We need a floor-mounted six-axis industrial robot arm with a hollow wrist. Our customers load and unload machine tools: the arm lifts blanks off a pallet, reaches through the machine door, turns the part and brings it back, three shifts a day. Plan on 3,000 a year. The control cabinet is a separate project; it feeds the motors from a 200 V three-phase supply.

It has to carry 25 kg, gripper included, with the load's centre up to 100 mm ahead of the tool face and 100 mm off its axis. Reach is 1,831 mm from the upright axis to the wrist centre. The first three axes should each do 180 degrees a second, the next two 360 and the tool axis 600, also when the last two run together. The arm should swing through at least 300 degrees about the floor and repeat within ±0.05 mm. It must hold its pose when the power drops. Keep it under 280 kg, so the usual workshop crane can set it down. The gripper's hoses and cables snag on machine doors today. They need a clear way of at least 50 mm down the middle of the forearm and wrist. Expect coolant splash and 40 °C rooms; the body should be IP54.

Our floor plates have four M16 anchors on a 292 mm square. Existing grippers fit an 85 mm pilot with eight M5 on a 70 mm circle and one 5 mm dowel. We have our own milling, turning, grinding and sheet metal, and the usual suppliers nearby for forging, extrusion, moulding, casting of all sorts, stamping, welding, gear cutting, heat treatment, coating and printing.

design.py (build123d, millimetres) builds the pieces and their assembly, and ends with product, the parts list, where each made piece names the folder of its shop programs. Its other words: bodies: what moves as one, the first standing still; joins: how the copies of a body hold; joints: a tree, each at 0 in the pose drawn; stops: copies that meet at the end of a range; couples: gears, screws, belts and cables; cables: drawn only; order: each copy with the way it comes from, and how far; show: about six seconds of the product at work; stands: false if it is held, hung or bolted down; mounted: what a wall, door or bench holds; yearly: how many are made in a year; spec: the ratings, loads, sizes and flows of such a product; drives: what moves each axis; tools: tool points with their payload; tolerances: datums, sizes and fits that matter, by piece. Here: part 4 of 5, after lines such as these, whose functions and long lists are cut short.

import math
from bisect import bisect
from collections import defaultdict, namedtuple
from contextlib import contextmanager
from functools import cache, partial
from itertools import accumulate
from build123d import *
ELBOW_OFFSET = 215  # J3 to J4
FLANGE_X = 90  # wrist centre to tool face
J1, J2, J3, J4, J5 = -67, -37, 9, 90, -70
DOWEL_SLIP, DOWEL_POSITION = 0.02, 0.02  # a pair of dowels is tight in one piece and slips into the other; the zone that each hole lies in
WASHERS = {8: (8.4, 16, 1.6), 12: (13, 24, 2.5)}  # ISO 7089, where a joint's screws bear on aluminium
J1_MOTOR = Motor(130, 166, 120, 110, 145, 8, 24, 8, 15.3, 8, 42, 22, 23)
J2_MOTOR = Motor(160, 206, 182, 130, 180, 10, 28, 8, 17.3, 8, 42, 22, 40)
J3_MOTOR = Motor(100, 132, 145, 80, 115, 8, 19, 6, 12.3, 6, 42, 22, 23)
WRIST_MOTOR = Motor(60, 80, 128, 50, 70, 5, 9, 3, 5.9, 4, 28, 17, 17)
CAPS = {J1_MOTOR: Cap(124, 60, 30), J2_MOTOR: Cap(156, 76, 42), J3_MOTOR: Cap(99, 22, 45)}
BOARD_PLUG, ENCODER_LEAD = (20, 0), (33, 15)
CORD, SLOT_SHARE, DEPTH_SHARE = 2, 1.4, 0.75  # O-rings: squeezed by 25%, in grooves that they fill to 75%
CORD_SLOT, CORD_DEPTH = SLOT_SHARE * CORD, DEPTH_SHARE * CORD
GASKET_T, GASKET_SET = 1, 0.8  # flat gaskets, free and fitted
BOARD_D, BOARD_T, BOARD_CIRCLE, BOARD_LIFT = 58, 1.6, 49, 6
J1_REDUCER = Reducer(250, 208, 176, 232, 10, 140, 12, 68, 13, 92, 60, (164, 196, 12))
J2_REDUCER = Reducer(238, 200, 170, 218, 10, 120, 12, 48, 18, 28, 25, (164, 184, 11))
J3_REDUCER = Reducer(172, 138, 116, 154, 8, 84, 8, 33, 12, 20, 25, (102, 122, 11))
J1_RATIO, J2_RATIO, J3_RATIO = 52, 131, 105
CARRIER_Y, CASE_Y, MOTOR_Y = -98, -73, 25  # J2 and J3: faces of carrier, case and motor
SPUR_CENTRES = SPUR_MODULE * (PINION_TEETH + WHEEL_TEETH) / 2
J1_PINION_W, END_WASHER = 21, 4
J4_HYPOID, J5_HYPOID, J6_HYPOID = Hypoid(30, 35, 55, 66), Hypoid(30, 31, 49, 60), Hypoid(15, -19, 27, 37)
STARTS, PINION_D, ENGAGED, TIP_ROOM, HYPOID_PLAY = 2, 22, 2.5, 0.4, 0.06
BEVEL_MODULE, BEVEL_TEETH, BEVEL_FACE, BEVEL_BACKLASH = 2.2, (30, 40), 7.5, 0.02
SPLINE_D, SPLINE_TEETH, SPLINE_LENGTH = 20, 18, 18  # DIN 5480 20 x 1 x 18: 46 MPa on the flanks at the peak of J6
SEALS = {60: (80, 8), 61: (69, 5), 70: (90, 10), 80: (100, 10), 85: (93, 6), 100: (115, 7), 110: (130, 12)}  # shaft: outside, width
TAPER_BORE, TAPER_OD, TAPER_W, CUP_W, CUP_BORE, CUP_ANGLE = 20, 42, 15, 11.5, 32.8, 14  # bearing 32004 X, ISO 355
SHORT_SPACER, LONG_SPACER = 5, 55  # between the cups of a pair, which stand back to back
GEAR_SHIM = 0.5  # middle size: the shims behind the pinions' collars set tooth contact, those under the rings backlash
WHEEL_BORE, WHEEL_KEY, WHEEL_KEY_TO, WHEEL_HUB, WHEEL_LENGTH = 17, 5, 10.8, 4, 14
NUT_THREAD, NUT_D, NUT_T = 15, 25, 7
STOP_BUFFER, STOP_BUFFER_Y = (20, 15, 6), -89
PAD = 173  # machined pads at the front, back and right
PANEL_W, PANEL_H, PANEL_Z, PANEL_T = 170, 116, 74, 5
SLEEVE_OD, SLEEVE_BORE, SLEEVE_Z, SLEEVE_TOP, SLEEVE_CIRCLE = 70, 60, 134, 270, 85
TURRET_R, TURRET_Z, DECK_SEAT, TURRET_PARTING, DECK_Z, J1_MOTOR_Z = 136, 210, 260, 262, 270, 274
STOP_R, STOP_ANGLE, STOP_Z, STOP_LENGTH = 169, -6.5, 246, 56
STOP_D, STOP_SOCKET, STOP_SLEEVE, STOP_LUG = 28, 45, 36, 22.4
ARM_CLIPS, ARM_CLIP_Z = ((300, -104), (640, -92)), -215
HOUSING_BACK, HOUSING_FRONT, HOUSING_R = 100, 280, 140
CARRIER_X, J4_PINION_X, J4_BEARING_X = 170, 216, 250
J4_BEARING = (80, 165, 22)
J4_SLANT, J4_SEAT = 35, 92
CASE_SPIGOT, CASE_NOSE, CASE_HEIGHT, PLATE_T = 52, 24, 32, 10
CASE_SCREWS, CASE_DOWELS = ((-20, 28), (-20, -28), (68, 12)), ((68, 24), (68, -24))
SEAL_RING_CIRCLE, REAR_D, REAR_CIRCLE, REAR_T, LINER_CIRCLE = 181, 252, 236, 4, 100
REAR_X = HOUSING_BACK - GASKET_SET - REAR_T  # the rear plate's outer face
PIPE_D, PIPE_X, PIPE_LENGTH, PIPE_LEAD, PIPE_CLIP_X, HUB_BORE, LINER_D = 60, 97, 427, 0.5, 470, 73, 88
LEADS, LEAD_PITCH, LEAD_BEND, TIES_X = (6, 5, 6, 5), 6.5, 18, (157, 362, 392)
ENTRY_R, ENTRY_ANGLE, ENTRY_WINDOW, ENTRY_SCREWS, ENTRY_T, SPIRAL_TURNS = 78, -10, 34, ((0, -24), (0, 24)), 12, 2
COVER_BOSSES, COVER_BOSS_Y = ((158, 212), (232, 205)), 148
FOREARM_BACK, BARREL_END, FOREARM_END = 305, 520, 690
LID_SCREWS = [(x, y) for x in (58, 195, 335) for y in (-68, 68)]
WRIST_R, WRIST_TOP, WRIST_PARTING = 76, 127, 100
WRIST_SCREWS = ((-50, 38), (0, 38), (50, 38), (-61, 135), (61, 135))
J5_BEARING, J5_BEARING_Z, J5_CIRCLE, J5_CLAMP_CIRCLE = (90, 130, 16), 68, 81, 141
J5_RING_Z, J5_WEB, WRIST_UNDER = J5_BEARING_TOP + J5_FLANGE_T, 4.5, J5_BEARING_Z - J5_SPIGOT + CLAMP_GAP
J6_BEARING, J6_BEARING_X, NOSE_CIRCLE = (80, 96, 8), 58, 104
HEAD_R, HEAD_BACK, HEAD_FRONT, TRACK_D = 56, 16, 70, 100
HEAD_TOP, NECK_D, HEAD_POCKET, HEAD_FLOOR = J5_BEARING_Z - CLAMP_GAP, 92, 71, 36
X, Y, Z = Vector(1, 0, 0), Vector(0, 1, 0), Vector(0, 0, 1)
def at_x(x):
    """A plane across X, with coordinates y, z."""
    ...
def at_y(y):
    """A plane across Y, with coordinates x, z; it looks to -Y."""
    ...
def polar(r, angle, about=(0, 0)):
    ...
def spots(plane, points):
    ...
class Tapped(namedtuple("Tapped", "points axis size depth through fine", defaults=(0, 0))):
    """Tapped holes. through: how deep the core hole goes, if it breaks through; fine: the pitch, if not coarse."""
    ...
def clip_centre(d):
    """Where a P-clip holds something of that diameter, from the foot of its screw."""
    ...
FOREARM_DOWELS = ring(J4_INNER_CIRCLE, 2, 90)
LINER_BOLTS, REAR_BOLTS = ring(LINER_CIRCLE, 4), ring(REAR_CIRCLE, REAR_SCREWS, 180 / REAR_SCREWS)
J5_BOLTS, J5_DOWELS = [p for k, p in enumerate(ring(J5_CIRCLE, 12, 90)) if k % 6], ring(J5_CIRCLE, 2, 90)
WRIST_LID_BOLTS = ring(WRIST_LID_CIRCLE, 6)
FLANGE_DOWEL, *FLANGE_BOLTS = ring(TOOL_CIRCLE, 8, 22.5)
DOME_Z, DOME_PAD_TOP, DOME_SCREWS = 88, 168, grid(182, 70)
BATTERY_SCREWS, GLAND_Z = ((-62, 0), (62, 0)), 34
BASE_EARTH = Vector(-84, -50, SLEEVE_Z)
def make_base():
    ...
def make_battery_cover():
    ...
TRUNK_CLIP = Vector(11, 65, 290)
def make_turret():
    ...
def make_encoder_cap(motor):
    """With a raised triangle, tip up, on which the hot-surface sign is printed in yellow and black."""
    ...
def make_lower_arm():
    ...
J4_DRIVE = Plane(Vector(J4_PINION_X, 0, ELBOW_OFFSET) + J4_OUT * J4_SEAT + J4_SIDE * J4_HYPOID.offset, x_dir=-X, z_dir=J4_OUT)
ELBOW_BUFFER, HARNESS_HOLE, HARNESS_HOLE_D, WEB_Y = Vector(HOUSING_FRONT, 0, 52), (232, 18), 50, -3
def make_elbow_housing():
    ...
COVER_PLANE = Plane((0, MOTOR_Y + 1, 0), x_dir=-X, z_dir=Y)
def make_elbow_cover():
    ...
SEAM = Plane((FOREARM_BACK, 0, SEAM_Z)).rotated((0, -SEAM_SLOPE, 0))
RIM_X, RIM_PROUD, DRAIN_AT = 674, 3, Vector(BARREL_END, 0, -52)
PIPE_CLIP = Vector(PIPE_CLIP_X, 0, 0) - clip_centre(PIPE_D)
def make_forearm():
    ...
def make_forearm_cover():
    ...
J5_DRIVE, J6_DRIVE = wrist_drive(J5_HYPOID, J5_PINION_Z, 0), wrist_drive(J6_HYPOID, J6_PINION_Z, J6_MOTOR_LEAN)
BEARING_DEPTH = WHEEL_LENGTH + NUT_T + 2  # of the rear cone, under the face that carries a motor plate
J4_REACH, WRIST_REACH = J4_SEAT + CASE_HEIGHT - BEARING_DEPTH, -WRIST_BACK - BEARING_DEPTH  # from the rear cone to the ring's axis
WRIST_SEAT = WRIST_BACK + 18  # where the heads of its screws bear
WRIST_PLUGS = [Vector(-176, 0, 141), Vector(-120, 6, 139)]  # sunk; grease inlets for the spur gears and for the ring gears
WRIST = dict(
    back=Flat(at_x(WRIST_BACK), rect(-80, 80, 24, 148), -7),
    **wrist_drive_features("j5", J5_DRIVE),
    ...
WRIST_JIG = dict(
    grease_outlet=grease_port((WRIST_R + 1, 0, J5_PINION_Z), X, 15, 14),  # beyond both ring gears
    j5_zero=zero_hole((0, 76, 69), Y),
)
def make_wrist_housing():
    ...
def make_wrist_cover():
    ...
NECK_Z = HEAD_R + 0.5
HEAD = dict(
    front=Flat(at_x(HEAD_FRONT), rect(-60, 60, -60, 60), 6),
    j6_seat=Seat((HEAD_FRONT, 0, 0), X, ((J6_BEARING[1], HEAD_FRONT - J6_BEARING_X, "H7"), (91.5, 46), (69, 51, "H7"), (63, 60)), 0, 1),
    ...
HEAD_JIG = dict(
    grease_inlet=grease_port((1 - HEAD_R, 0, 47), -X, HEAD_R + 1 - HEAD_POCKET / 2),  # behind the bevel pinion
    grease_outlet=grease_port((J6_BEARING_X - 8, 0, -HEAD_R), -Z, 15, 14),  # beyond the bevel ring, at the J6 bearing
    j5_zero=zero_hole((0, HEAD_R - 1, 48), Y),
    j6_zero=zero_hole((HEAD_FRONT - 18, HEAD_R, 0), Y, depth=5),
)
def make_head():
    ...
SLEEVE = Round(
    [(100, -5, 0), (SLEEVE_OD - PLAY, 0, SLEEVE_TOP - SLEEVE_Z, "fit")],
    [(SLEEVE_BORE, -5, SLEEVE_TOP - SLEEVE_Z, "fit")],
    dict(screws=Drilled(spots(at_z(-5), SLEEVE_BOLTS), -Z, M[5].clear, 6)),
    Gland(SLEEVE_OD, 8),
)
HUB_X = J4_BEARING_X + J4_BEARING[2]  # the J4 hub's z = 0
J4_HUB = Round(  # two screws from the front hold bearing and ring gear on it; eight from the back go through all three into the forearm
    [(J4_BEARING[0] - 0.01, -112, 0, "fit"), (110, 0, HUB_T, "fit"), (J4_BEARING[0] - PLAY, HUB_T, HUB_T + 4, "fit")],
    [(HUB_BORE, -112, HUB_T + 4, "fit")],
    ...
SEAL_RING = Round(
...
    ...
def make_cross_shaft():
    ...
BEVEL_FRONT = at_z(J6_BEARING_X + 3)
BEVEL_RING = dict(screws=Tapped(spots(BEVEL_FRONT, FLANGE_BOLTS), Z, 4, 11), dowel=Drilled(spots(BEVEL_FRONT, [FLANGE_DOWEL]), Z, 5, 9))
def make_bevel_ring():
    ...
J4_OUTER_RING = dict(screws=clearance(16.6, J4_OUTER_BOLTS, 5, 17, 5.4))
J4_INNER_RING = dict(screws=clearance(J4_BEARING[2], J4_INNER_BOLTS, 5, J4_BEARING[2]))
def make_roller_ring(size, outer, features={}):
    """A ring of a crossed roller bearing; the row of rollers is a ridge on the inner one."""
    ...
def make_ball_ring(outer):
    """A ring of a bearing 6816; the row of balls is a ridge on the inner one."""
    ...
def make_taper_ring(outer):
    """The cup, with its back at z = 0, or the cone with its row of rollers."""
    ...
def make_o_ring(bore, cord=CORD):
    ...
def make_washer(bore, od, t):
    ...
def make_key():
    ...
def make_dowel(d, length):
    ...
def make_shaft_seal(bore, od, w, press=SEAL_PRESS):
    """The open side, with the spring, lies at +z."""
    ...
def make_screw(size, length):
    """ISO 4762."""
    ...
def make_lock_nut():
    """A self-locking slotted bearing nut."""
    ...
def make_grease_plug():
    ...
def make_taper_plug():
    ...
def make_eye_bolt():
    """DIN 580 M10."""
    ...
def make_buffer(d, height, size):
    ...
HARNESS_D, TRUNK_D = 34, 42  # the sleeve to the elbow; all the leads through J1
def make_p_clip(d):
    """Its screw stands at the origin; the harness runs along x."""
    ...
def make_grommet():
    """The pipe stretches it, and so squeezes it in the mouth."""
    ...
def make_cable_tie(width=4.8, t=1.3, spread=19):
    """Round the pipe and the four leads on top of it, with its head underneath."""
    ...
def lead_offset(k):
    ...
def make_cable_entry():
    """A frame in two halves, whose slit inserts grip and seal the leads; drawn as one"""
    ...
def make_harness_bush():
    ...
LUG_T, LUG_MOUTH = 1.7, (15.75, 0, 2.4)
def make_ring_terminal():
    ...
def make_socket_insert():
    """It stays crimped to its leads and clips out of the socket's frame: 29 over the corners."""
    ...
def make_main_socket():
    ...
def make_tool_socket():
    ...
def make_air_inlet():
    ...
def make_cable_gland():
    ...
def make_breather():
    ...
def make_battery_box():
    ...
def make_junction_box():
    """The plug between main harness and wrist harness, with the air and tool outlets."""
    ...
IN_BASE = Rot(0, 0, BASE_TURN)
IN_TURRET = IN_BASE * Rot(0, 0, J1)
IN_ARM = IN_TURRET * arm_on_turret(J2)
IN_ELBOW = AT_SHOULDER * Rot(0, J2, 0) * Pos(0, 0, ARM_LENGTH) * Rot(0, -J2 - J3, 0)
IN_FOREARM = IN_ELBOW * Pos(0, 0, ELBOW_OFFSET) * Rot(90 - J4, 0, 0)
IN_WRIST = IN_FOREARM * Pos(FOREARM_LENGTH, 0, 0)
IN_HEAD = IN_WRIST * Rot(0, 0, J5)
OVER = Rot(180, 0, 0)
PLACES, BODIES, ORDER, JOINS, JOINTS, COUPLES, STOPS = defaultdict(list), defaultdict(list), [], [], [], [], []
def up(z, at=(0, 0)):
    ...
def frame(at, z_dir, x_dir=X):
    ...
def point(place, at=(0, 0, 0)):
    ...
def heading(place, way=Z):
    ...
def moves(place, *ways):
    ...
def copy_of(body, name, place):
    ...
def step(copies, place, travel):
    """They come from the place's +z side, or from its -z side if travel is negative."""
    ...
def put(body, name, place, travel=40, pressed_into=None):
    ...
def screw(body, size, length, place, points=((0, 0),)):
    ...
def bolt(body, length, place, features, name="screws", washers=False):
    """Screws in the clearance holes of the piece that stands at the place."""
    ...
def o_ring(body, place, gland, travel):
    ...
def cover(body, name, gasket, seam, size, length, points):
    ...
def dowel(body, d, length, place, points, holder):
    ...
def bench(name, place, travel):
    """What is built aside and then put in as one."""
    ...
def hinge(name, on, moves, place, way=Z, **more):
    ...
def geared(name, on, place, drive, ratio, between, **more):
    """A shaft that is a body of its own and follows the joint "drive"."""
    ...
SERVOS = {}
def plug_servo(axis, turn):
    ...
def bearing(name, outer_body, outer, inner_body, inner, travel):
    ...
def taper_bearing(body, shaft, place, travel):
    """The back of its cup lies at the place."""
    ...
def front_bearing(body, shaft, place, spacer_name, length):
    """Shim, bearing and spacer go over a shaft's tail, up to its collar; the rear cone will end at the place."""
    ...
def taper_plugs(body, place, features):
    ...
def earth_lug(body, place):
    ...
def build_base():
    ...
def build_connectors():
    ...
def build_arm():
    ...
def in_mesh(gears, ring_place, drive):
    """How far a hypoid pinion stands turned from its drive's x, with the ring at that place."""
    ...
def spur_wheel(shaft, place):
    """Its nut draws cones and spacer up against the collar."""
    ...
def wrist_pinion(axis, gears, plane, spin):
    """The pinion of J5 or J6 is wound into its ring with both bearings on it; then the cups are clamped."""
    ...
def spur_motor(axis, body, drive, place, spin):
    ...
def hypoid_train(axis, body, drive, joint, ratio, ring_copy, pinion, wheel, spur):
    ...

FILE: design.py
def build_forearm():
    fixed, rolling = IN_ELBOW * frame(Z * ELBOW_OFFSET, X, Y), IN_FOREARM * Plane.YZ.location
    seat, ring_at = IN_ELBOW * J4_DRIVE.location, rolling * up(J4_BEARING_X) * OVER
    drive = seat * up(CASE_HEIGHT)
    spin = in_mesh(J4_HYPOID, ring_at, drive)
    with bench("J4 drive", drive, 160):
        case = put("elbow", "J4 gear case", seat)
        o_ring("elbow", seat, CASE["spigot_seal"], -30)
        with bench("J4 pinion", place := drive * up(-BEARING_DEPTH) * Rot(0, 0, spin), -70):
            pinion = put("J4 pinion", "J4 hypoid pinion", place)
            front_bearing("elbow", "J4 pinion", place, "Short spacer", SHORT_SPACER)
        taper_bearing("elbow", "J4 pinion", place * up(-TAPER_W), 45)
        wheel = spur_wheel("J4 pinion", place)
        dowel("elbow", 6, 14, drive * up(-8), CASE_DOWELS, case)
        put("elbow", "J4 motor plate", drive)
        spur = spur_motor("J4", "elbow", drive, drive * up(PLATE_T, (SPUR_CENTRES, 0)) * Rot(0, 0, 180), spin)
    bolt("elbow", 55, drive, J4_PLATE)
    plug_servo("J4", -45)

    with bench("J4 spindle", rolling, 130):
        hub = put("forearm", "J4 hub", rolling * up(HUB_X))
        dowel("forearm", 6, 14, rolling * up(FOREARM_BACK - 7), FOREARM_DOWELS, hub)
        bearing("J4 bearing", "elbow", fixed * up(J4_BEARING_X), "forearm", rolling * up(J4_BEARING_X), -120)
        put("forearm", "J4 gear shim", ring_at, 100)
        gear = put("forearm", "J4 ring gear", ring_at, 100)
        bolt("forearm", 55, rolling * up(HUB_X), J4_HUB.holes)
    bolt("elbow", 25, fixed * up(J4_BEARING_X), J4_OUTER_RING)
    with bench("J4 front seal", fixed, 50):
        holder = put("elbow", "J4 seal ring", fixed * up(HOUSING_FRONT))
        put("elbow", "Shaft seal 110", fixed * up(HOUSING_FRONT + 18) * OVER, 30, holder)
        o_ring("elbow", fixed * up(HOUSING_FRONT), SEAL_RING.gland, -15)
    bolt("elbow", 16, fixed * up(HOUSING_FRONT), SEAL_RING.holes)
    step([copy_of("forearm", "Forearm", IN_FOREARM)], rolling, 40)
    bolt("forearm", 80, ring_at, J4_RING)  # driven through the housing's open back
    back = fixed * Rot(0, 0, J4_SLANT) * up(CARRIER_X) * OVER
    with bench("J4 rear seal", back, 90):
        holder = put("elbow", "J4 seal carrier", back)
        put("elbow", "Shaft seal 80", back * up(4) * OVER, 20, holder)
        o_ring("elbow", back, SEAL_CARRIER.gland, -15)
    bolt("elbow", 16, back, SEAL_CARRIER.holes)
    # The leads of J5 and J6 are drawn through the hub, plugs first, before the pipe goes in.
    put("forearm", "Grommet", rolling * up(BARREL_END))
    put("forearm", "Grease plug", IN_FOREARM * frame(DRAIN_AT, X, Y), 12)
    clip = put("forearm", "Pipe clip", IN_FOREARM * Pos(PIPE_CLIP), 160)
    pipe = put("forearm", "J4 pipe", rolling * up(PIPE_X), -PIPE_LENGTH - 10)
    screw("forearm", 6, 12, IN_FOREARM * Pos(PIPE_CLIP) * up(2))
    ORDER.append({"put": (ties := [copy_of("forearm", "Cable tie", rolling * up(x)) for x in TIES_X]), "in_place": "tied"})
    JOINS.extend([[clip, pipe, "clamp"], *([tie, pipe, "tie"] for tie in ties)])
    rear = fixed * up(HOUSING_BACK - GASKET_SET) * OVER
    put("elbow", "Rear gasket", rear * up(-GASKET_SET))
    put("elbow", "Rear plate", rear)
    screw("elbow", 5, 14, rear * up(REAR_T), REAR_BOLTS)
    with bench("pipe seal", rear, 30):
        holder = put("elbow", "J4 liner", rear * up(REAR_T))
        put("elbow", "Shaft seal 60", rear * up(REAR_T + LINER_SEAL_Z - SEALS[PIPE_D][1]), -20, holder)
    bolt("elbow", 8, rear * up(REAR_T), LINER.holes)
    put("elbow", "Cable entry", rear * ENTRY.location, 20)
    screw("elbow", 4, 16, rear * ENTRY.location * up(ENTRY_T), ENTRY_SCREWS)
    hinge("J4", "elbow", "forearm", fixed * up(J4_BEARING_X), range=[J4 - 200, J4 + 200])
    hypoid_train("J4", "elbow", drive, "J4", -J4_HYPOID.ratio, gear, pinion, wheel, spur)


def build_wrist():
    nose, cross = IN_HEAD * Plane.YZ.location, IN_HEAD * up(J5_RING_Z)
    plate_at, j5, j6 = (IN_WRIST * plane.location for plane in (WRIST_PLATE_AT, J5_DRIVE, J6_DRIVE))
    spins = {"J5": in_mesh(J5_HYPOID, IN_HEAD, j5), "J6": in_mesh(J6_HYPOID, IN_HEAD, j6)}
    with bench("wrist", plate_at, -130):
        housing = put("forearm", "Wrist housing", IN_WRIST)
        bearing("J5 bearing", "forearm", IN_WRIST * up(J5_BEARING_Z), "head", IN_HEAD * up(J5_BEARING_Z), -40)
        with bench("J5 seal", under := IN_WRIST * up(J5_BEARING_Z) * OVER, 30):
            holder = put("forearm", "J5 clamp ring", under)
            put("forearm", "Shaft seal 100", under * up(10) * OVER, -20, holder)
            o_ring("forearm", under, CLAMP_RING.gland, -15)
        bolt("forearm", 10, under, CLAMP_RING.holes)
        taper_plugs("forearm", IN_WRIST, WRIST_JIG)
        step([copy_of("forearm", "Grease plug", IN_WRIST * Pos(p)) for p in WRIST_PLUGS], IN_WRIST, 20)
        with bench("head", IN_HEAD, -60):
            head = put("head", "Head", IN_HEAD)
            o_ring("head", IN_HEAD, HEAD["track_seal"], 20)
            put("head", "J5 seal track", IN_HEAD * up(NECK_Z))
            dowel("head", 5, 32, IN_HEAD * up(HEAD_TOP - 8.5), J5_DOWELS, head)
            taper_plugs("head", IN_HEAD, HEAD_JIG)
            put("head", "Shaft seal 61", nose * up(19), 70, head)
            with bench("J6 spindle", nose, 70):
                bevel_ring = put("flange", "J6 bevel ring", nose)
                dowel("flange", 5, 16, nose * BEVEL_FRONT.location * up(-8), [FLANGE_DOWEL], bevel_ring)
                bearing("J6 bearing", "head", nose * up(J6_BEARING_X), "flange", nose * up(J6_BEARING_X), 20)
                put("flange", "Tool flange", nose * up(FLANGE_X))
                bolt("flange", 30, nose * up(FLANGE_X), TOOL_FLANGE.holes)
            with bench("nose", nose, 40):
                holder = put("head", "Nose ring", nose * up(HEAD_FRONT))
                o_ring("head", nose * up(HEAD_FRONT), NOSE_RING.gland, -15)
            bolt("head", 10, nose * up(HEAD_FRONT), NOSE_RING.holes)
            put("head", "Shaft seal 85", nose * up(HEAD_FRONT + 12) * OVER, -20, holder)
        with bench("cross shaft", cross, 110):
            put("head", "J5 hub", IN_HEAD * up(J5_BEARING_Z))
            with bench("bevel pinion", top := IN_HEAD * up(CROSS_TOP), -70):
                shaft = put("J6 cross shaft", "J6 bevel pinion", IN_HEAD)
                front_bearing("head", "J6 cross shaft", top, "Short spacer", SHORT_SPACER)
            taper_bearing("head", "J6 cross shaft", top * up(-TAPER_W), 45)
        put("head", "J5 gear shim", cross, 70)
        j5_ring = put("head", "J5 ring gear", cross, 70)
        bolt("head", 35, cross, J5_RING)
        put("J6 cross shaft", "Shaft shim", top, 70)
        j6_ring = put("J6 cross shaft", "J6 ring gear", IN_HEAD * up(J6_RING_Z), 70)
        put("J6 cross shaft", "Lock nut M15", IN_HEAD * up(J6_RING_Z + SPLINE_LENGTH))
        shafts = [wrist_pinion(axis, gears, plane, spins[axis]) for axis, gears, plane in (("J5", J5_HYPOID, J5_DRIVE), ("J6", J6_HYPOID, J6_DRIVE))]
        dowel("forearm", 6, 26, plate_at * up(-8), on_plate(WRIST["dowels"].points), housing)
        put("forearm", "Wrist motor plate", plate_at)
        spurs = [spur_motor(axis, "forearm", drive, plate_at * up(PLATE_T, at) * Rot(0, 0, 90), spins[axis]) for axis, drive, at in (("J5", j5, J5_MOTOR_AT), ("J6", j6, J6_MOTOR_AT))]
    for points, side in ((WRIST_SCREWS[:3], -Z), (WRIST_SCREWS[3:], Z)):
        screw("forearm", 6, 40, IN_WRIST * at_x(WRIST_SEAT).location, points)
        ORDER[-1] = {"put": ORDER[-1]["put"], "path": moves(IN_WRIST, X * 42, side * 140)}
    plug_servo("J5", 90)
    plug_servo("J6", 90)
    hinge("J5", "forearm", "head", IN_WRIST, range=[-140 - J5, 140 - J5])
    hinge("J6", "head", "flange", nose * up(FLANGE_X), range=[-270, 270])
    geared("J6 cross shaft", "head", cross, "J6", -BEVEL_TEETH[1] / BEVEL_TEETH[0], [shaft, bevel_ring])
    hypoid_train("J5", "forearm", j5, "J5", J5_HYPOID.ratio, j5_ring, *shafts[0], spurs[0])
    hypoid_train("J6", "forearm", j6, "J6 cross shaft", J6_HYPOID.ratio, j6_ring, *shafts[1], spurs[1])


def build_covers():
    cover("forearm", "Wrist cover", "Wrist gasket", IN_WRIST * up(WRIST_TOP), 4, 10, WRIST_LID_BOLTS)
    cover("forearm", "Forearm cover", "Forearm gasket", IN_FOREARM * SEAM.location, 4, 10, LID_SCREWS)
    put("elbow", "Elbow bracket", shelf := IN_ELBOW * frame((0, MOTOR_Y, SHELF_Z), Y))
    screw("elbow", 6, 14, shelf * up(ELBOW_BRACKET.t), [hole[:2] for hole in ELBOW_BRACKET.foot_holes])
    put("elbow", "Junction box", JUNCTION)
    screw("elbow", 5, 10, JUNCTION * up(5), JUNCTION_SCREWS)
    earth_lug("elbow", ELBOW_LUG)
    put("elbow", "Arm buffer", IN_ELBOW * frame(ELBOW_BUFFER, X, Y), 40)
    put("elbow", "Harness bush", IN_ELBOW * at_y(WEB_Y).location * up(0, HARNESS_HOLE), 200)
    put("elbow", "Elbow cover", IN_ELBOW * COVER_PLANE.location, 160)
    screw("elbow", 5, 12, IN_ELBOW * COVER_PLANE.location * up(COVER_BOSS_Y - MOTOR_Y + 2), [(-x, z) for x, z in COVER_BOSSES])
    for body, place in CLIPS:
        put(body, "Harness clip", place, 20)
        screw(body, 6, 8 if body == "turret" else 12, place * up(2))
    put("turret", "Trunk clip", TRUNK_CLIP_AT, 20)
    screw("turret", 6, 12, TRUNK_CLIP_AT * up(2))


PANEL_AT = IN_BASE * frame((-PAD - GASKET_SET - PANEL_T, 0, PANEL_Z), -X, -Y)
DOME_AT = IN_BASE * frame((0, -PAD, DOME_Z), -Y)
JUNCTION = IN_ELBOW * Pos(JUNCTION_AT[0], MOTOR_Y + JUNCTION_AT[1], SHELF_Z + ELBOW_BRACKET.t)
STAND = IN_TURRET * Pos(0, BRACKET_Y, J1_MOTOR_Z)
BASE_LUG = PANEL_AT * frame((*EARTH_AT, -PANEL_T), -Z, -Y)
CASTING_LUG = IN_BASE * frame(BASE_EARTH, -Z, -X)
TRUNK_CLIP_AT = IN_TURRET * frame(TRUNK_CLIP, Z, polar(1, 113))
ELBOW_LUG = IN_ELBOW * Pos(SHELF_EARTH[0], MOTOR_Y + SHELF_EARTH[1], SHELF_Z + ELBOW_BRACKET.t)
CLIPS = (
    ("turret", STAND * frame(*spots(at_y(0), [LEG_CLIP]), Y) * Rot(0, 0, 180 - LEG_CLIP_LEAN)),
    ("turret", STAND * frame((*TURRET_CLIP, HARNESS_BRACKET.t), Z, Y)),
    *(("lower arm", IN_ARM * frame((*at, ARM_CLIP_Z), -Z, polar(1, lean))) for at, lean in zip(ARM_CLIPS, (-14, 18))),
)
for build in (build_base, build_connectors, build_arm, build_forearm, build_wrist, build_covers):
    build()

# ---------------------------------------------------------------- cable ways: (body, frame, point, direction)
IN_CLIP = [(body, place, clip_centre(HARNESS_D), X * way) for (body, place), way in zip(CLIPS, (1, -1, 1, 1))]


def along(body, place, *stations):
    return [(body, place, at, way) for at, way in stations]


TRUNK_TURN = 135  # so that the leads of J1 and J2 lie lowest in the trunk clip
SOCKET_BACK = ("base", PANEL_AT, (*MAIN_SOCKET_AT, -14), -Z)
IN_TRUNK_CLIP = [("turret", TRUNK_CLIP_AT * Pos(x, 0), clip_centre(TRUNK_D), X) for x in (-11, 11)]
THROUGH_J1 = [  # the leads twist freely in the liner, between the socket's clamp and the trunk clip
    *along("base", IN_BASE, ((-72, 0, 58), X), ((0, 0, SLEEVE_Z - 9), Z)),
    *along("turret", IN_TURRET, ((0, 0, SLEEVE_TOP - 2), Z)), *IN_TRUNK_CLIP,
]
OVER_TURRET = [
    *along("turret", IN_TURRET, ((-31, 74, 320), (-0.35, 0.9, 0.25)), ((-56, 136, 389), (-0.3, 0.3, 0.9)), ((-130, 143, 446), -X)), IN_CLIP[0],
    *along("turret", IN_TURRET, ((-301, 121, 315), (-0.35, -0.72, -0.6))),
]
# The loops over J2 and J3 are 980 and 720 long; 900 and 650 would reach over the whole ranges with bends of three diameters
UP_THE_ARM = [
    IN_CLIP[1],
    *along("turret", IN_TURRET, ((-267, -157, 236), (0.44, -0.6, -0.5)), ((-64, -290, 227), (0.72, -0.23, 0.55))),
    *along("lower arm", IN_ARM, ((11, -91, -298), (0.85, 0.46, 0.16))), IN_CLIP[2],
    *along("lower arm", IN_ARM, ((465, -156, -236), X)), IN_CLIP[3],
    *along("lower arm", IN_ARM, ((842, -13, -299), (0.42, 0.86, -0.26))),
    *along("elbow", IN_ELBOW, ((164, -256, 84), (0.79, 0.6, -0.08))),
    *along("elbow", IN_ELBOW, *(((HARNESS_HOLE[0], y, HARNESS_HOLE[1]), Y) for y in (WEB_Y - 15, MOTOR_Y + 4))),
]
UNDER_COVER = along("elbow", IN_ELBOW, ((192, 70, HARNESS_HOLE[1]), -X), ((128, 49, HARNESS_HOLE[1]), (-1, -0.25, 0)))
BEHIND_J4 = [("elbow", JUNCTION, (0, 0, 32), Z), *along("elbow", IN_ELBOW, ((-2, 44, 180), (0.45, -0.66, 0.6)), ((HOUSING_BACK - 6, 0, ELBOW_OFFSET), X))]
THROUGH_J4 = [*BEHIND_J4, *along("forearm", IN_FOREARM, ((FOREARM_BACK + 30, 0, 0), X))]
TO_THE_TOOL = [*along("forearm", IN_FOREARM, ((BARREL_END + 10, 0, 0), X), ((700, 10, 0), (1, 0.2, 0))), *along("head", IN_HEAD, ((HEAD_BACK, 0, 0), X), ((FLANGE_X - 2, 0, 0), X))]


def bundle(way, offset=(0, 0)):
    """A way in the product's frame, moved aside to one cable's place in the bundle."""
    stations, last, side = [], None, None
    for body, place, at, direction in way:
        ahead = Vector(heading(place, direction))
        side = side - (last + ahead) * (side.dot(ahead) / (1 + last.dot(ahead))) if last else ahead.cross(Vector(heading(place, Y + X * 0.01))).normalized()
        spot, last = Vector(point(place, at)) + side * offset[0] + ahead.cross(side) * offset[1], ahead
        stations.append([body, [round(v, 2) for v in spot], [round(v, 4) for v in ahead]])
    return stations


def cable(d, *ways, finish="black rubber"):
    return {"d": d, "finish": finish, "through": [station for way in ways for station in way]}


def from_socket(k):
    """The k-th cable of the main harness, from the base's socket up through J1."""
    seat = polar(15.5, TRUNK_TURN + 36 * k) if k < 10 else polar(6, TRUNK_TURN + 180 * k)
    return bundle([SOCKET_BACK, *THROUGH_J1], seat)


def to_elbow(k, *more):
    return bundle([*OVER_TURRET[1:], *UP_THE_ARM, *more], polar(11, 45 * k) if k else (0, 0))


def to_plug(axis, k, lead):
    """Into a motor's power plug (k = 0) or encoder plug (k = 1), the last stretch straight."""
    body, place, (x, y, z), way = SERVOS[axis].plugs[k]
    return bundle([(body, place, (x + lead, y, z), way), (body, place, (x, y, z), way)])


def round_j4(x, r, angle, ahead=0, inward=0):
    """A station that runs round J4, turned by the angle "ahead" toward the wrist."""
    way = Vector(0, *polar(1, angle + 90)) - Vector(0, *polar(inward, angle))
    return (x, *polar(r, angle)), way * math.cos(math.radians(ahead)) + X * math.sin(math.radians(ahead))


def clock_spring(k, count=18):
    """The k-th lead of the wrist, from the cable entry to the last tie. 790 of it lie in 2.1 turns; the ends of J4 make that 1.8 and 2.9."""
    x, r, offset = HOUSING_BACK + LEAD_BEND + k * LEAD_PITCH, (PIPE_D + max(LEADS)) / 2, lead_offset(k)
    middle = LEAD_BEND - lead_offset(0)  # the four turn their corners side by side
    first, last = middle + offset, middle - offset
    start, end = ENTRY_ANGLE + math.degrees(middle / ENTRY_R), 90 + 360 * SPIRAL_TURNS - math.degrees(middle / r)
    through = polar(-offset, ENTRY_ANGLE + 90, polar(ENTRY_R, ENTRY_ANGLE))
    fixed = [((REAR_X - ENTRY_T - 2, *through), X), ((HOUSING_BACK, *through), X)]
    fixed.append(round_j4(HOUSING_BACK + first / math.sqrt(2), ENTRY_R, start - math.degrees(first / math.sqrt(2) / ENTRY_R), 45))
    for share in (n / count for n in range(count)):
        fall, slope = share ** 3 * (4 - 3 * share), 12 * share ** 2 * (1 - share) / math.radians(end - start)
        here = ENTRY_R - (ENTRY_R - r) * fall
        fixed.append(round_j4(x, here, start + (end - start) * share, inward=(ENTRY_R - r) * slope / here))
    turning = [round_j4(x + last * (1 - math.cos(a)), r, end + math.degrees(last * math.sin(a) / r), math.degrees(a)) for a in (0, math.pi / 4, math.pi / 2)]
    turning.append(round_j4(TIES_X[-1] + 4, r, end + math.degrees(last / r), 90))
    return bundle([*along("elbow", IN_ELBOW * up(ELBOW_OFFSET), *fixed), *along("forearm", IN_FOREARM, *turning)])

def harness():
    cables = [cable(HARNESS_D, bundle([*OVER_TURRET, *UP_THE_ARM])), cable(TRUNK_D, bundle(IN_TRUNK_CLIP)), cable(50, bundle(BEHIND_J4), finish="#26243a plastic")]  # sleeves
    to_j1 = ((-42, 102, 304), (-0.6, 1, 0.2)), ((-105, 130, 338), (-1, 0, 0.1)), ((-172, 126, 312), (-1, -0.3, -0.5))
    j1_ends = [((-208, 97, 308), (-0.45, -0.8, 0.45))], [((-206, 74, 300), (-0.2, -1, 0))]
    to_j2 = [((-18, 108, 304), (0.7, 0.7, 0)), ((44, 112, 302), (1, -0.4, 0)), ((138, 76, 330), (1, 0, 0.7))], [((14, 106, 292), X), ((84, 108, 306), (1, 0.3, 0.4))]
    for k, (d1, d2, d3, d4) in enumerate(((9, 12, 9, 7), (6, 6, 6, 5))):  # power and brake; encoder
        cables.append(cable(d1, from_socket(1 - k), bundle(along("turret", IN_TURRET, *to_j1), (-8 * k, 0)), bundle(along("turret", IN_TURRET, *j1_ends[k])), to_plug("J1", k, 8)))
        cables.append(cable(d2, from_socket(10 - k), bundle(along("turret", IN_TURRET, *to_j2[k])), to_plug("J2", k, 12)))
        cables.append(cable(d3, from_socket(4 - k), to_elbow(1 + k, *UNDER_COVER), to_plug("J3", k, 20)))
        cables.append(cable(d4, from_socket(6 - k), to_elbow(3 + k), to_plug("J4", k, 25)))
    for k, (axis, plug) in enumerate((("J6", 0), ("J6", 1), ("J5", 0), ("J5", 1))):
        offset = lead_offset(k)
        box = [("elbow", JUNCTION, (offset, 28, 24), Z), ("elbow", IN_ELBOW, (4 + 0.8 * offset, 92, 172 - 0.6 * offset), (0.55, -0.4, 0.73))]
        rise = along("forearm", IN_FOREARM, ((470, 2 * offset, 80), (1, 0, 0.9)))
        cables.append(cable(LEADS[k], bundle(box), clock_spring(k), bundle(rise), to_plug(axis, plug, 25)))
    for k, (d, seat, start) in enumerate(((11, 11, None), (6, 8, TOOL_SOCKET_AT), (8, 7, AIR_INLET_AT))):  # wrist motors, tool signals, air
        first = bundle([("base", PANEL_AT, (*start, -16), -Z)]) + from_socket(seat)[1:] if start else from_socket(seat)
        cables.append(cable(d, first, to_elbow(k and 4 + k, *UNDER_COVER), bundle(along("elbow", JUNCTION, *(((x, 13 * k - 20, 13), -X) for x in (36, 26.5))))))
    cables.append(cable(36, bundle(THROUGH_J4 + TO_THE_TOOL), finish="#4d5160 plastic"))  # conduit; the tool holds its end
    for body, motor, place, *_ in (SERVOS[axis] for axis in ("J1", "J2", "J3")):  # from the encoder socket to the board
        crest = [(a + b) / 2 for a, b in zip(ENCODER_LEAD, BOARD_PLUG)]
        lead = ((*ENCODER_LEAD, -16), Z), ((*ENCODER_LEAD, 8), Z), ((*crest, 18), Vector(BOARD_PLUG) - Vector(ENCODER_LEAD)), ((*BOARD_PLUG, BOARD_LIFT + BOARD_T + 1), -Z)
        cables.append(cable(3, bundle(along(body, place * up(motor.length), *lead))))
    battery = [*along("base", DOME_AT, ((0, -22, 33), Z), ((0, -38, 48), -Y)), *along("base", IN_BASE, ((0, -PAD - 28, GLAND_Z), Y), ((0, -138, GLAND_Z), Y))]
    cables.append(cable(4, bundle([*battery, ("base", PANEL_AT, (8, -20, -14), Z)])))
    earth = [("base", BASE_LUG, LUG_MOUTH, X), *along("base", PANEL_AT, ((24, -4, -28), (-1, 0, -0.4)), ((8, 0, -14), Z))]
    cables.append(cable(3, bundle(earth), finish="green plastic"))
    earth = [("base", CASTING_LUG, LUG_MOUTH, X), *along("base", IN_BASE, ((-116, -42, 108), (0, 0.4, -1))), ("base", PANEL_AT, (8, 12, -14), Z)]
    cables.append(cable(3, bundle(earth), finish="green plastic"))
    cables.append(cable(3, from_socket(2), to_elbow(7, *UNDER_COVER), bundle([("elbow", ELBOW_LUG, LUG_MOUTH, -X)]), finish="green plastic"))
    return cables


def copies(name, piece):
    return [place * piece for place in PLACES[name]]


if __name__ == "__main__":
    assembly = Compound(children=[
        *copies("Base", make_base()),  # Base
        *copies("Battery cover", make_battery_cover()),  # Battery cover
        *copies("Connector plate", make_connector_plate()),  # Connector plate
        *copies("Connector gasket", make_gasket(CONNECTOR_GASKET)),  # Connector gasket
        *copies("Cable sleeve", make_cable_sleeve()),  # Cable sleeve
        *copies("Sleeve liner", make_sleeve_liner()),  # Sleeve liner
        *copies("Centre gear", make_gear(CENTRE_GEAR)),  # Centre gear
        *copies("J1 pinion", make_gear(J1_PINION)),  # J1 pinion
        *copies("Turret", make_turret()),  # Turret
        *copies("Harness bracket", make_bracket(HARNESS_BRACKET)),  # Harness bracket
        *copies("J1 encoder cap", make_encoder_cap(J1_MOTOR)),  # J1 encoder cap
        *copies("J2 encoder cap", make_encoder_cap(J2_MOTOR)),  # J2 encoder cap
        *copies("J3 encoder cap", make_encoder_cap(J3_MOTOR)),  # J3 encoder cap
        *copies("Encoder board", make_encoder_board()),  # Encoder board
        *copies("Lower arm", make_lower_arm()),  # Lower arm
        *copies("Elbow housing", make_elbow_housing()),  # Elbow housing
        *copies("Elbow cover", make_elbow_cover()),  # Elbow cover
        *copies("Elbow bracket", make_bracket(ELBOW_BRACKET)),  # Elbow bracket
        *copies("Rear plate", make_rear_plate()),  # Rear plate
        *copies("J4 liner", make_j4_liner()),  # J4 liner
        *copies("J4 hub", make_j4_hub()),  # J4 hub
        *copies("J4 seal ring", make_j4_seal_ring()),  # J4 seal ring
        *copies("J4 seal carrier", make_j4_seal_carrier()),  # J4 seal carrier
        *copies("J4 gear case", make_j4_gear_case()),  # J4 gear case
        *copies("J4 motor plate", make_j4_motor_plate()),  # J4 motor plate
        *copies("Wrist motor plate", make_wrist_motor_plate()),  # Wrist motor plate
        *copies("Spur pinion", make_gear(SPUR_PINION)),  # Spur pinion
        *copies("Spur wheel", make_gear(SPUR_WHEEL)),  # Spur wheel
        *copies("Short spacer", make_spacer(SHORT_SPACER)),  # Short spacer
        *copies("Long spacer", make_spacer(LONG_SPACER)),  # Long spacer
        *copies("Pinion clamp", make_pinion_clamp()),  # Pinion clamp
        *copies("Long outer spacer", make_spacer(LONG_SPACER, True)),  # Long outer spacer
        *copies("Forearm", make_forearm()),  # Forearm
        *copies("Forearm cover", make_forearm_cover()),  # Forearm cover
        *copies("Forearm gasket", make_gasket(FOREARM_GASKET)),  # Forearm gasket
        *copies("Wrist housing", make_wrist_housing()),  # Wrist housing
        *copies("Wrist cover", make_wrist_cover()),  # Wrist cover
        *copies("Wrist gasket", make_gasket(WRIST_GASKET)),  # Wrist gasket
        *copies("Head", make_head()),  # Head
        *copies("J5 hub", make_j5_hub()),  # J5 hub
        *copies("J5 clamp ring", make_j5_clamp_ring()),  # J5 clamp ring
        *copies("Nose ring", make_nose_ring()),  # Nose ring
        *copies("Tool flange", make_tool_flange()),  # Tool flange
        *copies("J1 stop pin", make_j1_stop_pin()),  # J1 stop pin
        *copies("J5 seal track", make_j5_seal_track()),  # J5 seal track
        *copies("Battery gasket", make_gasket(BATTERY_GASKET)),  # Battery gasket
        *copies("J1 cap gasket", make_gasket(CAP_GASKETS[J1_MOTOR])),  # J1 cap gasket
        *copies("J2 cap gasket", make_gasket(CAP_GASKETS[J2_MOTOR])),  # J2 cap gasket
        *copies("J3 cap gasket", make_gasket(CAP_GASKETS[J3_MOTOR])),  # J3 cap gasket
        *copies("J4 gear shim", make_gear_shim(J4_SHIM)),  # J4 gear shim
        *copies("J5 gear shim", make_gear_shim(J5_SHIM)),  # J5 gear shim
        *copies("J4 pipe", make_j4_pipe()),  # J4 pipe
        *copies("Rear gasket", make_gasket(REAR_GASKET)),  # Rear gasket
        *copies("J1 motor case", make_motor_case(J1_MOTOR)),  # J1 motor case
        *copies("J1 motor stator", make_motor_stator(J1_MOTOR)),  # J1 motor stator
        *copies("J1 motor brake", make_motor_brake(J1_MOTOR)),  # J1 motor brake
        *copies("J1 motor bearing", make_motor_bearing(J1_MOTOR)),  # J1 motor bearing
        *copies("J1 motor seal", make_oil_seal(J1_MOTOR)),  # J1 motor seal
        *copies("J1 motor rotor", make_motor_rotor(J1_MOTOR)),  # J1 motor rotor
        *copies("J2 motor case", make_motor_case(J2_MOTOR)),  # J2 motor case
        *copies("J2 motor stator", make_motor_stator(J2_MOTOR)),  # J2 motor stator
        *copies("J2 motor brake", make_motor_brake(J2_MOTOR)),  # J2 motor brake
        *copies("J2 motor bearing", make_motor_bearing(J2_MOTOR)),  # J2 motor bearing
        *copies("J2 motor seal", make_oil_seal(J2_MOTOR)),  # J2 motor seal
        *copies("J2 motor rotor", make_motor_rotor(J2_MOTOR)),  # J2 motor rotor
        *copies("J3 motor case", make_motor_case(J3_MOTOR)),  # J3 motor case
        *copies("J3 motor stator", make_motor_stator(J3_MOTOR)),  # J3 motor stator
        *copies("J3 motor brake", make_motor_brake(J3_MOTOR)),  # J3 motor brake
        *copies("J3 motor bearing", make_motor_bearing(J3_MOTOR)),  # J3 motor bearing
        *copies("J3 motor seal", make_oil_seal(J3_MOTOR)),  # J3 motor seal
        *copies("J3 motor rotor", make_motor_rotor(J3_MOTOR)),  # J3 motor rotor
        *copies("Wrist motor case", make_motor_case(WRIST_MOTOR)),  # Wrist motor case
        *copies("Wrist motor stator", make_motor_stator(WRIST_MOTOR)),  # Wrist motor stator
        *copies("Wrist motor brake", make_motor_brake(WRIST_MOTOR)),  # Wrist motor brake
        *copies("Wrist motor bearing", make_motor_bearing(WRIST_MOTOR)),  # Wrist motor bearing
        *copies("Wrist motor seal", make_oil_seal(WRIST_MOTOR)),  # Wrist motor seal
        *copies("Wrist motor rotor", make_motor_rotor(WRIST_MOTOR)),  # Wrist motor rotor
        *copies("Wrist motor encoder", make_wrist_encoder()),  # Wrist motor encoder
        *copies("J1 reducer case", make_reducer_case(J1_REDUCER)),  # J1 reducer case
        *copies("J1 reducer carrier", make_reducer_carrier(J1_REDUCER)),  # J1 reducer carrier
        *copies("J1 reducer disc", make_lobed_disc(J1_REDUCER)),  # J1 reducer disc
        *copies("J1 reducer crank", make_crankshaft(J1_REDUCER)),  # J1 reducer crank
        *copies("J1 reducer bearing", make_main_bearing(J1_REDUCER)),  # J1 reducer bearing
        *copies("J1 reducer seal", make_reducer_seal(J1_REDUCER)),  # J1 reducer seal
        *copies("J1 reducer input gear", make_centre_shaft()),  # J1 reducer input gear
        *copies("J1 reducer input bearing outer ring", make_ball_ring(True)),  # J1 reducer input bearing outer ring
        *copies("J1 reducer input bearing inner ring", make_ball_ring(False)),  # J1 reducer input bearing inner ring
        *copies("J2 reducer case", make_reducer_case(J2_REDUCER)),  # J2 reducer case
        *copies("J2 reducer carrier", make_reducer_carrier(J2_REDUCER)),  # J2 reducer carrier
        *copies("J2 reducer disc", make_lobed_disc(J2_REDUCER)),  # J2 reducer disc
        *copies("J2 reducer crank", make_crankshaft(J2_REDUCER)),  # J2 reducer crank
        *copies("J2 reducer bearing", make_main_bearing(J2_REDUCER)),  # J2 reducer bearing
        *copies("J2 reducer seal", make_reducer_seal(J2_REDUCER)),  # J2 reducer seal
        *copies("J2 reducer input gear", make_input_gear(J2_REDUCER, J2_MOTOR)),  # J2 reducer input gear
        *copies("J3 reducer case", make_reducer_case(J3_REDUCER)),  # J3 reducer case
        *copies("J3 reducer carrier", make_reducer_carrier(J3_REDUCER)),  # J3 reducer carrier
        *copies("J3 reducer disc", make_lobed_disc(J3_REDUCER)),  # J3 reducer disc
        *copies("J3 reducer crank", make_crankshaft(J3_REDUCER)),  # J3 reducer crank
        *copies("J3 reducer bearing", make_main_bearing(J3_REDUCER)),  # J3 reducer bearing
        *copies("J3 reducer seal", make_reducer_seal(J3_REDUCER)),  # J3 reducer seal
        *copies("J3 reducer input gear", make_input_gear(J3_REDUCER, J3_MOTOR)),  # J3 reducer input gear
        *copies("J4 ring gear", make_j4_ring_gear()),  # J4 ring gear
        *copies("J5 ring gear", make_j5_ring_gear()),  # J5 ring gear
        *copies("J6 ring gear", make_j6_ring_gear()),  # J6 ring gear
        *copies("J4 hypoid pinion", make_hypoid_pinion(J4_HYPOID, SHORT_SPACER, J4_REACH)),  # J4 hypoid pinion
        *copies("J5 hypoid pinion", make_hypoid_pinion(J5_HYPOID, LONG_SPACER, WRIST_REACH)),  # J5 hypoid pinion
        *copies("J6 hypoid pinion", make_hypoid_pinion(J6_HYPOID, LONG_SPACER, WRIST_REACH)),  # J6 hypoid pinion
        *copies("J6 bevel ring", make_bevel_ring()),  # J6 bevel ring
        *copies("J6 bevel pinion", make_cross_shaft()),  # J6 bevel pinion
        *copies("J4 bearing outer ring", make_roller_ring(J4_BEARING, True, J4_OUTER_RING)),  # J4 bearing outer ring
        *copies("J4 bearing inner ring", make_roller_ring(J4_BEARING, False, J4_INNER_RING)),  # J4 bearing inner ring
        *copies("J5 bearing outer ring", make_roller_ring(J5_BEARING, True)),  # J5 bearing outer ring
        *copies("J5 bearing inner ring", make_roller_ring(J5_BEARING, False)),  # J5 bearing inner ring
        *copies("J6 bearing outer ring", make_roller_ring(J6_BEARING, True)),  # J6 bearing outer ring
        *copies("J6 bearing inner ring", make_roller_ring(J6_BEARING, False)),  # J6 bearing inner ring
        *copies("Bearing 32004 outer ring", make_taper_ring(True)),  # Bearing 32004 outer ring
        *copies("Bearing 32004 inner ring", make_taper_ring(False)),  # Bearing 32004 inner ring
        *copies("Bearing 6816 outer ring", make_ball_ring(True)),  # Bearing 6816 outer ring
        *copies("Bearing 6816 inner ring", make_ball_ring(False)),  # Bearing 6816 inner ring
        *copies("Shaft seal 60", make_shaft_seal(60, *SEALS[60])),  # Shaft seal 60
        *copies("Shaft seal 61", make_shaft_seal(61, *SEALS[61])),  # Shaft seal 61
        *copies("Shaft seal 70", make_shaft_seal(70, *SEALS[70])),  # Shaft seal 70
        *copies("Shaft seal 80", make_shaft_seal(80, *SEALS[80])),  # Shaft seal 80
        *copies("Shaft seal 85", make_shaft_seal(85, *SEALS[85])),  # Shaft seal 85
        *copies("Shaft seal 100", make_shaft_seal(100, *SEALS[100])),  # Shaft seal 100
        *copies("Shaft seal 110", make_shaft_seal(110, *SEALS[110])),  # Shaft seal 110
        *copies("Washer M8", make_washer(8.4, 32, END_WASHER)),  # Washer M8
        *copies("Washer M4", make_washer(4.3, 14, 2.5)),  # Washer M4
        *copies("Grease plug", make_grease_plug()),  # Grease plug
        *copies("Taper plug", make_taper_plug()),  # Taper plug
        *copies("Eye bolt", make_eye_bolt()),  # Eye bolt
        *copies("Arm buffer", make_buffer(30, 20, 8)),  # Arm buffer
        *copies("Stop buffer", make_buffer(*STOP_BUFFER)),  # Stop buffer
        *copies("Stop sleeve", make_washer(STOP_D - 1, STOP_SLEEVE, STOP_LENGTH - 3)),  # Stop sleeve
        *copies("Harness clip", make_p_clip(HARNESS_D)),  # Harness clip
        *copies("Trunk clip", make_p_clip(TRUNK_D)),  # Trunk clip
        *copies("Pipe clip", make_p_clip(PIPE_D)),  # Pipe clip
        *copies("Cable tie", make_cable_tie()),  # Cable tie
        *copies("Cable entry", make_cable_entry()),  # Cable entry
        *copies("Grommet", make_grommet()),  # Grommet
        *copies("Main socket", make_main_socket()),  # Main socket
        *copies("Socket insert", make_socket_insert()),  # Socket insert
        *copies("Tool socket", make_tool_socket()),  # Tool socket
        *copies("Air inlet", make_air_inlet()),  # Air inlet
        *copies("Breather", make_breather()),  # Breather
        *copies("Battery box", make_battery_box()),  # Battery box
        *copies("Junction box", make_junction_box()),  # Junction box
        *copies("Motor plug M40", make_motor_plug(40)),  # Motor plug M40
        *copies("Motor plug M23", make_motor_plug(23)),  # Motor plug M23
        *copies("Motor plug M17", make_motor_plug(17)),  # Motor plug M17
        *copies("Motor plug M12", make_motor_plug(12)),  # Motor plug M12
        *copies("Lock nut M15", make_lock_nut()),  # Lock nut M15
        *copies("Wheel key", make_key()),  # Wheel key
        *copies("Harness bush", make_harness_bush()),  # Harness bush
        *copies("Ring terminal", make_ring_terminal()),  # Ring terminal
        *copies("Spring washer", make_washer(5.1, 9.2, 1.2)),  # Spring washer
        *copies("J1 reducer O-ring", make_o_ring(J1_REDUCER.pilot - CORD - CORD_DEPTH)),  # J1 reducer O-ring
        *copies("J2 reducer O-ring", make_o_ring(J2_REDUCER.pilot - CORD - CORD_DEPTH)),  # J2 reducer O-ring
        *copies("J3 reducer O-ring", make_o_ring(J3_REDUCER.pilot - CORD - CORD_DEPTH)),  # J3 reducer O-ring
        *copies("O-ring 114x2", make_o_ring(motor_seal(J1_MOTOR))),  # O-ring 114x2
        *copies("O-ring 134x2", make_o_ring(motor_seal(J2_MOTOR))),  # O-ring 134x2
        *copies("O-ring 84x2", make_o_ring(motor_seal(J3_MOTOR))),  # O-ring 84x2
        *copies("O-ring 52x2", make_o_ring(motor_seal(WRIST_MOTOR))),  # O-ring 52x2
        *copies("O-ring 67x2", make_o_ring(*SLEEVE.gland.size)),  # O-ring 67x2
        *copies("O-ring 162x2", make_o_ring(*SEAL_RING.gland.size)),  # O-ring 162x2
        *copies("O-ring 133x2", make_o_ring(*SEAL_CARRIER.gland.size)),  # O-ring 133x2
        *copies("O-ring 93x1.5", make_o_ring(*NOSE_RING.gland.size)),  # O-ring 93x1.5
        *copies("O-ring 127x1.5", make_o_ring(*CLAMP_RING.gland.size)),  # O-ring 127x1.5
        *copies("O-ring 89x1.5", make_o_ring(*HEAD["track_seal"].size)),  # O-ring 89x1.5
        *copies("O-ring 49x2", make_o_ring(*CASE["spigot_seal"].size)),  # O-ring 49x2
        *copies("Plain washer M8", make_washer(*WASHERS[8])),  # Plain washer M8
        *copies("Plain washer M12", make_washer(*WASHERS[12])),  # Plain washer M12
        *copies("Shaft shim", make_washer(TAPER_BORE, 28, GEAR_SHIM)),  # Shaft shim
        *copies("Cable gland", make_cable_gland()),  # Cable gland
        *copies("Dowel 5x16", make_dowel(5, 16)),  # Dowel 5x16
        *copies("Dowel 5x32", make_dowel(5, 32)),  # Dowel 5x32
        *copies("Dowel 6x14", make_dowel(6, 14)),  # Dowel 6x14
        *copies("Dowel 6x26", make_dowel(6, 26)),  # Dowel 6x26
        *copies("Screw M3x6", make_screw(3, 6)),  # Screw M3x6
        *copies("Screw M3x10", make_screw(3, 10)),  # Screw M3x10
        *copies("Screw M4x8", make_screw(4, 8)),  # Screw M4x8
        *copies("Screw M4x10", make_screw(4, 10)),  # Screw M4x10
        *copies("Screw M4x16", make_screw(4, 16)),  # Screw M4x16
        *copies("Screw M4x30", make_screw(4, 30)),  # Screw M4x30
        *copies("Screw M5x8", make_screw(5, 8)),  # Screw M5x8
        *copies("Screw M5x10", make_screw(5, 10)),  # Screw M5x10
        *copies("Screw M5x12", make_screw(5, 12)),  # Screw M5x12
        *copies("Screw M5x14", make_screw(5, 14)),  # Screw M5x14
        *copies("Screw M5x16", make_screw(5, 16)),  # Screw M5x16
        *copies("Screw M5x20", make_screw(5, 20)),  # Screw M5x20
        *copies("Screw M5x25", make_screw(5, 25)),  # Screw M5x25
        *copies("Screw M5x35", make_screw(5, 35)),  # Screw M5x35
        *copies("Screw M5x55", make_screw(5, 55)),  # Screw M5x55
        *copies("Screw M5x80", make_screw(5, 80)),  # Screw M5x80
        *copies("Screw M6x8", make_screw(6, 8)),  # Screw M6x8
        *copies("Screw M6x12", make_screw(6, 12)),  # Screw M6x12
        *copies("Screw M6x14", make_screw(6, 14)),  # Screw M6x14
        *copies("Screw M6x25", make_screw(6, 25)),  # Screw M6x25
        *copies("Screw M6x40", make_screw(6, 40)),  # Screw M6x40
        *copies("Screw M6x55", make_screw(6, 55)),  # Screw M6x55
        *copies("Screw M8x16", make_screw(8, 16)),  # Screw M8x16
        *copies("Screw M8x20", make_screw(8, 20)),  # Screw M8x20
        *copies("Screw M8x22", make_screw(8, 22)),  # Screw M8x22
        *copies("Screw M8x25", make_screw(8, 25)),  # Screw M8x25
        *copies("Screw M8x30", make_screw(8, 30)),  # Screw M8x30
        *copies("Screw M8x40", make_screw(8, 40)),  # Screw M8x40
        *copies("Screw M10x25", make_screw(10, 25)),  # Screw M10x25
        *copies("Screw M10x30", make_screw(10, 30)),  # Screw M10x30
        *copies("Screw M10x70", make_screw(10, 70)),  # Screw M10x70
        *copies("Screw M12x30", make_screw(12, 30)),  # Screw M12x30
        *copies("Screw M12x40", make_screw(12, 40)),  # Screw M12x40
    ])


# ---------------------------------------------------------------- product
def made(name, material, finish):
    return {name: {"folder": name.lower().replace(" ", "_"), "material": material, "finish": finish}}


def bought(name, what, material, grams, finish=None, *threads, **more):
    return {name: {"bought": what, "material": material, "grams": grams, "finish": finish or material, **({"threads": list(threads)} if threads else {}), **more}}


def thread(male, d, pitch, start, end):
    return {"male": male, "d": d, "pitch": pitch, "from": [round(v, 3) for v in start], "to": [round(v, 3) for v in end]}


def stud(d, pitch, z0, z1):
    return thread(True, d, pitch, Z * z0, Z * z1)


def tapped(features):
    return [thread(False, f.size, f.pitch, p, p - f.axis * f.depth) for f in features.values() if isinstance(f, Tapped) for p in f.points]


def doweled(*pairs):
    """Each pair of dowel holes is reamed in the set-up that cuts its face, and is held to a close position."""
    return {"features": [{"at": [round(v, 3) for v in p - f.axis * 3], "d": f.d, "size": "H7", "position": DOWEL_POSITION} for f in pairs for p in f.points]}


def motor_pieces(kind, motor, rating, case, stator, brake, race, rotor):
    what = f"AC servo motor {motor.side} mm, 200 V {rating}, with FKM oil seal, thermal protector, 90 V spring brake" + ("" if motor in CAPS else " and absolute encoder, IP67")
    sockets = [thread(True, d, socket_pitch(d), plane.origin, plane.offset(8).origin) for plane, d in motor_sockets(motor)]
    return {
        **bought(f"{kind} motor case", what, "aluminium", case, "#1c1c1e paint", *tapped(motor_holes(motor)), *sockets),
        **bought(f"{kind} motor stator", what, "steel", stator, "copper"),
        **bought(f"{kind} motor brake", what, "steel", brake),
        **bought(f"{kind} motor bearing", what, "steel", race),
        **bought(f"{kind} motor seal", what, "rubber", 4, "black rubber"),
        **bought(f"{kind} motor rotor", what, "steel", rotor, None, *tapped(shaft_thread(motor))),
        **({} if motor in CAPS else bought(f"{kind} motor encoder", what, "plastic", 60, RED)),
    }


def reducer_pieces(axis, reducer, what, case, carrier, disc, crank, race, seal, sun):
    return {
        **bought(f"{axis} reducer case", what, "steel", case, "blackened steel", *tapped(case_holes(reducer))),
        **bought(f"{axis} reducer carrier", what, "steel", carrier, "blackened steel", *tapped(carrier_holes(reducer))),
        **bought(f"{axis} reducer disc", what, "steel", disc),
        **bought(f"{axis} reducer crank", what, "steel", crank),
        **bought(f"{axis} reducer bearing", what, "steel", race),
        **bought(f"{axis} reducer seal", what, "rubber", seal, "black rubber"),
        **bought(f"{axis} reducer O-ring", what, "rubber", 2, "black rubber"),
        **bought(f"{axis} reducer input gear", what, "steel", sun, None, *tapped(CENTRE_SHAFT.holes if reducer is J1_REDUCER else {})),
    }


def rings(name, what, outer, inner):
    return {**bought(f"{name} outer ring", what, "steel", outer), **bought(f"{name} inner ring", what, "steel", inner)}


YELLOW, BLACK, GRAPHITE, RED, DARK = "#f2cf0a paint", "#26262a paint", "#3a3a3c paint", "#c8203c plastic", "#2b2b2e plastic"
J4_SET, J5_SET, J6_SET = (f"hypoid gear set {STARTS * gears.ratio}:{STARTS}, ring {2 * gears.outer} mm, case-hardened and lapped" for gears in (J4_HYPOID, J5_HYPOID, J6_HYPOID))
BEVEL_SET = "bevel gear set 40:30, hollow ring, case-hardened and lapped"
J1_UNIT = f"hollow cycloidal reducer {J1_RATIO}:1, 1176 N m, main bearings for a tilt of 3920 N m in starts and stops and 7840 in an emergency"
MAIN_SOCKET = "modular heavy-duty panel socket with flange gasket, cable clamp and six keyed clip-in inserts, 250 V, 4 poles 70 A, 6 poles 40 A and 4 x 17 poles 10 A"
PINION_TAIL, CROSS_TAIL = (stud(NUT_THREAD, 1, hub - 0.5, hub + NUT_T + 0.5) for hub in (WHEEL_LENGTH, J6_RING_Z + SPLINE_LENGTH))
PLUGS = {12: ("encoder", "8 poles, 30 V 2 A", 20), 17: ("power", "7 poles, 630 V 14 A", 45), 23: ("power", "6 poles, 630 V 30 A", 110), 40: ("power", "6 poles, 630 V 70 A", 400)}
PIECES = {
    **made("Base", "ductile iron", BLACK),  # tough, for the lug of the J1 stop
    **made("Battery cover", "ABS", DARK),
    **made("Connector plate", "mild steel S235", BLACK),
    **made("Connector gasket", "rubber NBR", "black rubber"),
    **made("Cable sleeve", "steel C45", "blackened steel"),
    **made("Sleeve liner", "PA6", "black plastic"),
    **made("Centre gear", "case-hardening steel 16MnCr5", "ground steel"),
    **made("J1 pinion", "case-hardening steel 16MnCr5", "ground steel"),
    **made("Turret", "ductile iron", YELLOW),
    **made("Harness bracket", "mild steel S235", BLACK),
    **made("J1 encoder cap", "PBT-GF30", RED),  # the caps sit on the motors' hot ends
    **made("J2 encoder cap", "PBT-GF30", RED),
    **made("J3 encoder cap", "PBT-GF30", RED),
    **made("Encoder board", "FR4", "green plastic"),
    **made("Lower arm", "aluminium A356", YELLOW),
    **made("Elbow housing", "aluminium A356", YELLOW),
    **made("Elbow cover", "ABS", DARK),
    **made("Elbow bracket", "mild steel S235", YELLOW),
    **made("Rear plate", "mild steel S235", BLACK),
    **made("J4 liner", "PA6", "black plastic"),
    **made("J4 hub", "alloy steel 42CrMo4", "blackened steel"),
    **made("J4 seal ring", "aluminium 6061-T6", "black anodised aluminium"),
    **made("J4 seal carrier", "aluminium 6061-T6", "aluminium"),
    **made("J4 gear case", "aluminium 6061-T6", "aluminium"),
    **made("J4 motor plate", "aluminium 6061-T6", "aluminium"),
    **made("Wrist motor plate", "aluminium 6061-T6", "black anodised aluminium"),
    **made("Spur pinion", "case-hardening steel 16MnCr5", "ground steel"),
    **made("Spur wheel", "case-hardening steel 16MnCr5", "ground steel"),
    **made("Short spacer", "steel C45", "steel"),
    **made("Long spacer", "steel C45", "steel"),
    **made("Pinion clamp", "alloy steel 42CrMo4", "blackened steel"),  # tempered: its ears spring down onto the floor and keep the cups pressed home
    **made("Long outer spacer", "steel C45", "steel"),
    **made("Forearm", "aluminium A356", YELLOW),
    **made("Forearm cover", "aluminium A380", YELLOW),
    **made("Forearm gasket", "rubber NBR", "black rubber"),

    **made("Wrist housing", "aluminium A356", GRAPHITE),
    **made("Wrist cover", "aluminium A380", GRAPHITE),
    **made("Wrist gasket", "rubber NBR", "black rubber"),
    **made("Head", "aluminium A356", GRAPHITE),
    **made("J5 hub", "steel C45", "blackened steel"),
    **made("J5 clamp ring", "steel C45", GRAPHITE),
    **made("Nose ring", "aluminium 6061-T6", "black anodised aluminium"),
    **made("Tool flange", "steel C45", "nickel steel"),
    **made("J1 stop pin", "steel C45", "blackened steel"),
    **made("J5 seal track", "stainless steel 420", "ground steel"),
    **made("Battery gasket", "rubber NBR", "black rubber"),
    **made("J1 cap gasket", "rubber NBR", "black rubber"),
    **made("J2 cap gasket", "rubber NBR", "black rubber"),
    **made("J3 cap gasket", "rubber NBR", "black rubber"),
    **made("J4 gear shim", "spring steel", "steel"),
    **made("J5 gear shim", "spring steel", "steel"),
    **made("J4 pipe", "aluminium 6063-T6", "black anodised aluminium"),
    **made("Rear gasket", "rubber NBR", "black rubber"),
    **motor_pieces("J1", J1_MOTOR, "2.5 kW, 7.2 N m, to 4500 rpm", 2560, 2770, 1060, 70, 1780),
    **motor_pieces("J2", J2_MOTOR, "5.5 kW, 14 N m, to 5000 rpm", 5290, 8490, 1640, 90, 4900),
    **motor_pieces("J3", J3_MOTOR, "2.7 kW, 6 N m, to 5000 rpm", 1710, 2290, 610, 50, 1450),
    **motor_pieces("Wrist", WRIST_MOTOR, "600 W, 1.9 N m, to 6000 rpm", 570, 720, 200, 20, 420),
    **reducer_pieces("J1", J1_REDUCER, J1_UNIT, 8390, 4850, 1430, 210, 730, 30, 1390),
    **rings("J1 reducer input bearing", J1_UNIT, 70, 82),
    **reducer_pieces("J2", J2_REDUCER, f"cycloidal reducer {J2_RATIO}:1, 1570 N m", 3700, 6700, 1570, 430, 380, 30, 190),
    **reducer_pieces("J3", J3_REDUCER, f"cycloidal reducer {J3_RATIO}:1, 600 N m", 2450, 2700, 610, 200, 250, 10, 125),
    **bought("J4 ring gear", J4_SET, "steel", 1080, None, *tapped(J4_RING)),
    **bought("J4 hypoid pinion", J4_SET, "steel", 190, None, PINION_TAIL),
    **bought("J5 ring gear", J5_SET, "steel", 450),
    **bought("J5 hypoid pinion", J5_SET, "steel", 370, None, PINION_TAIL),
    **bought("J6 ring gear", J6_SET, "steel", 285),
    **bought("J6 hypoid pinion", J6_SET, "steel", 430, None, PINION_TAIL),
    **bought("J6 bevel ring", BEVEL_SET, "steel", 770, None, *tapped(BEVEL_RING)),
    **bought("J6 bevel pinion", BEVEL_SET, "steel", 320, None, CROSS_TAIL),
    **rings("J4 bearing", "bolted crossed roller bearing 80 x 165 x 22, static 50.9 kN, ten through holes in each ring", 1420, 1180),
    **rings("J5 bearing", "crossed roller bearing 90 x 130 x 16, dynamic 31.4 kN, static 45.3 kN", 370, 380),
    **rings("J6 bearing", "crossed roller bearing 80 x 96 x 8, slim, full complement, dynamic 8.8 kN, static 15.5 kN", 55, 70),
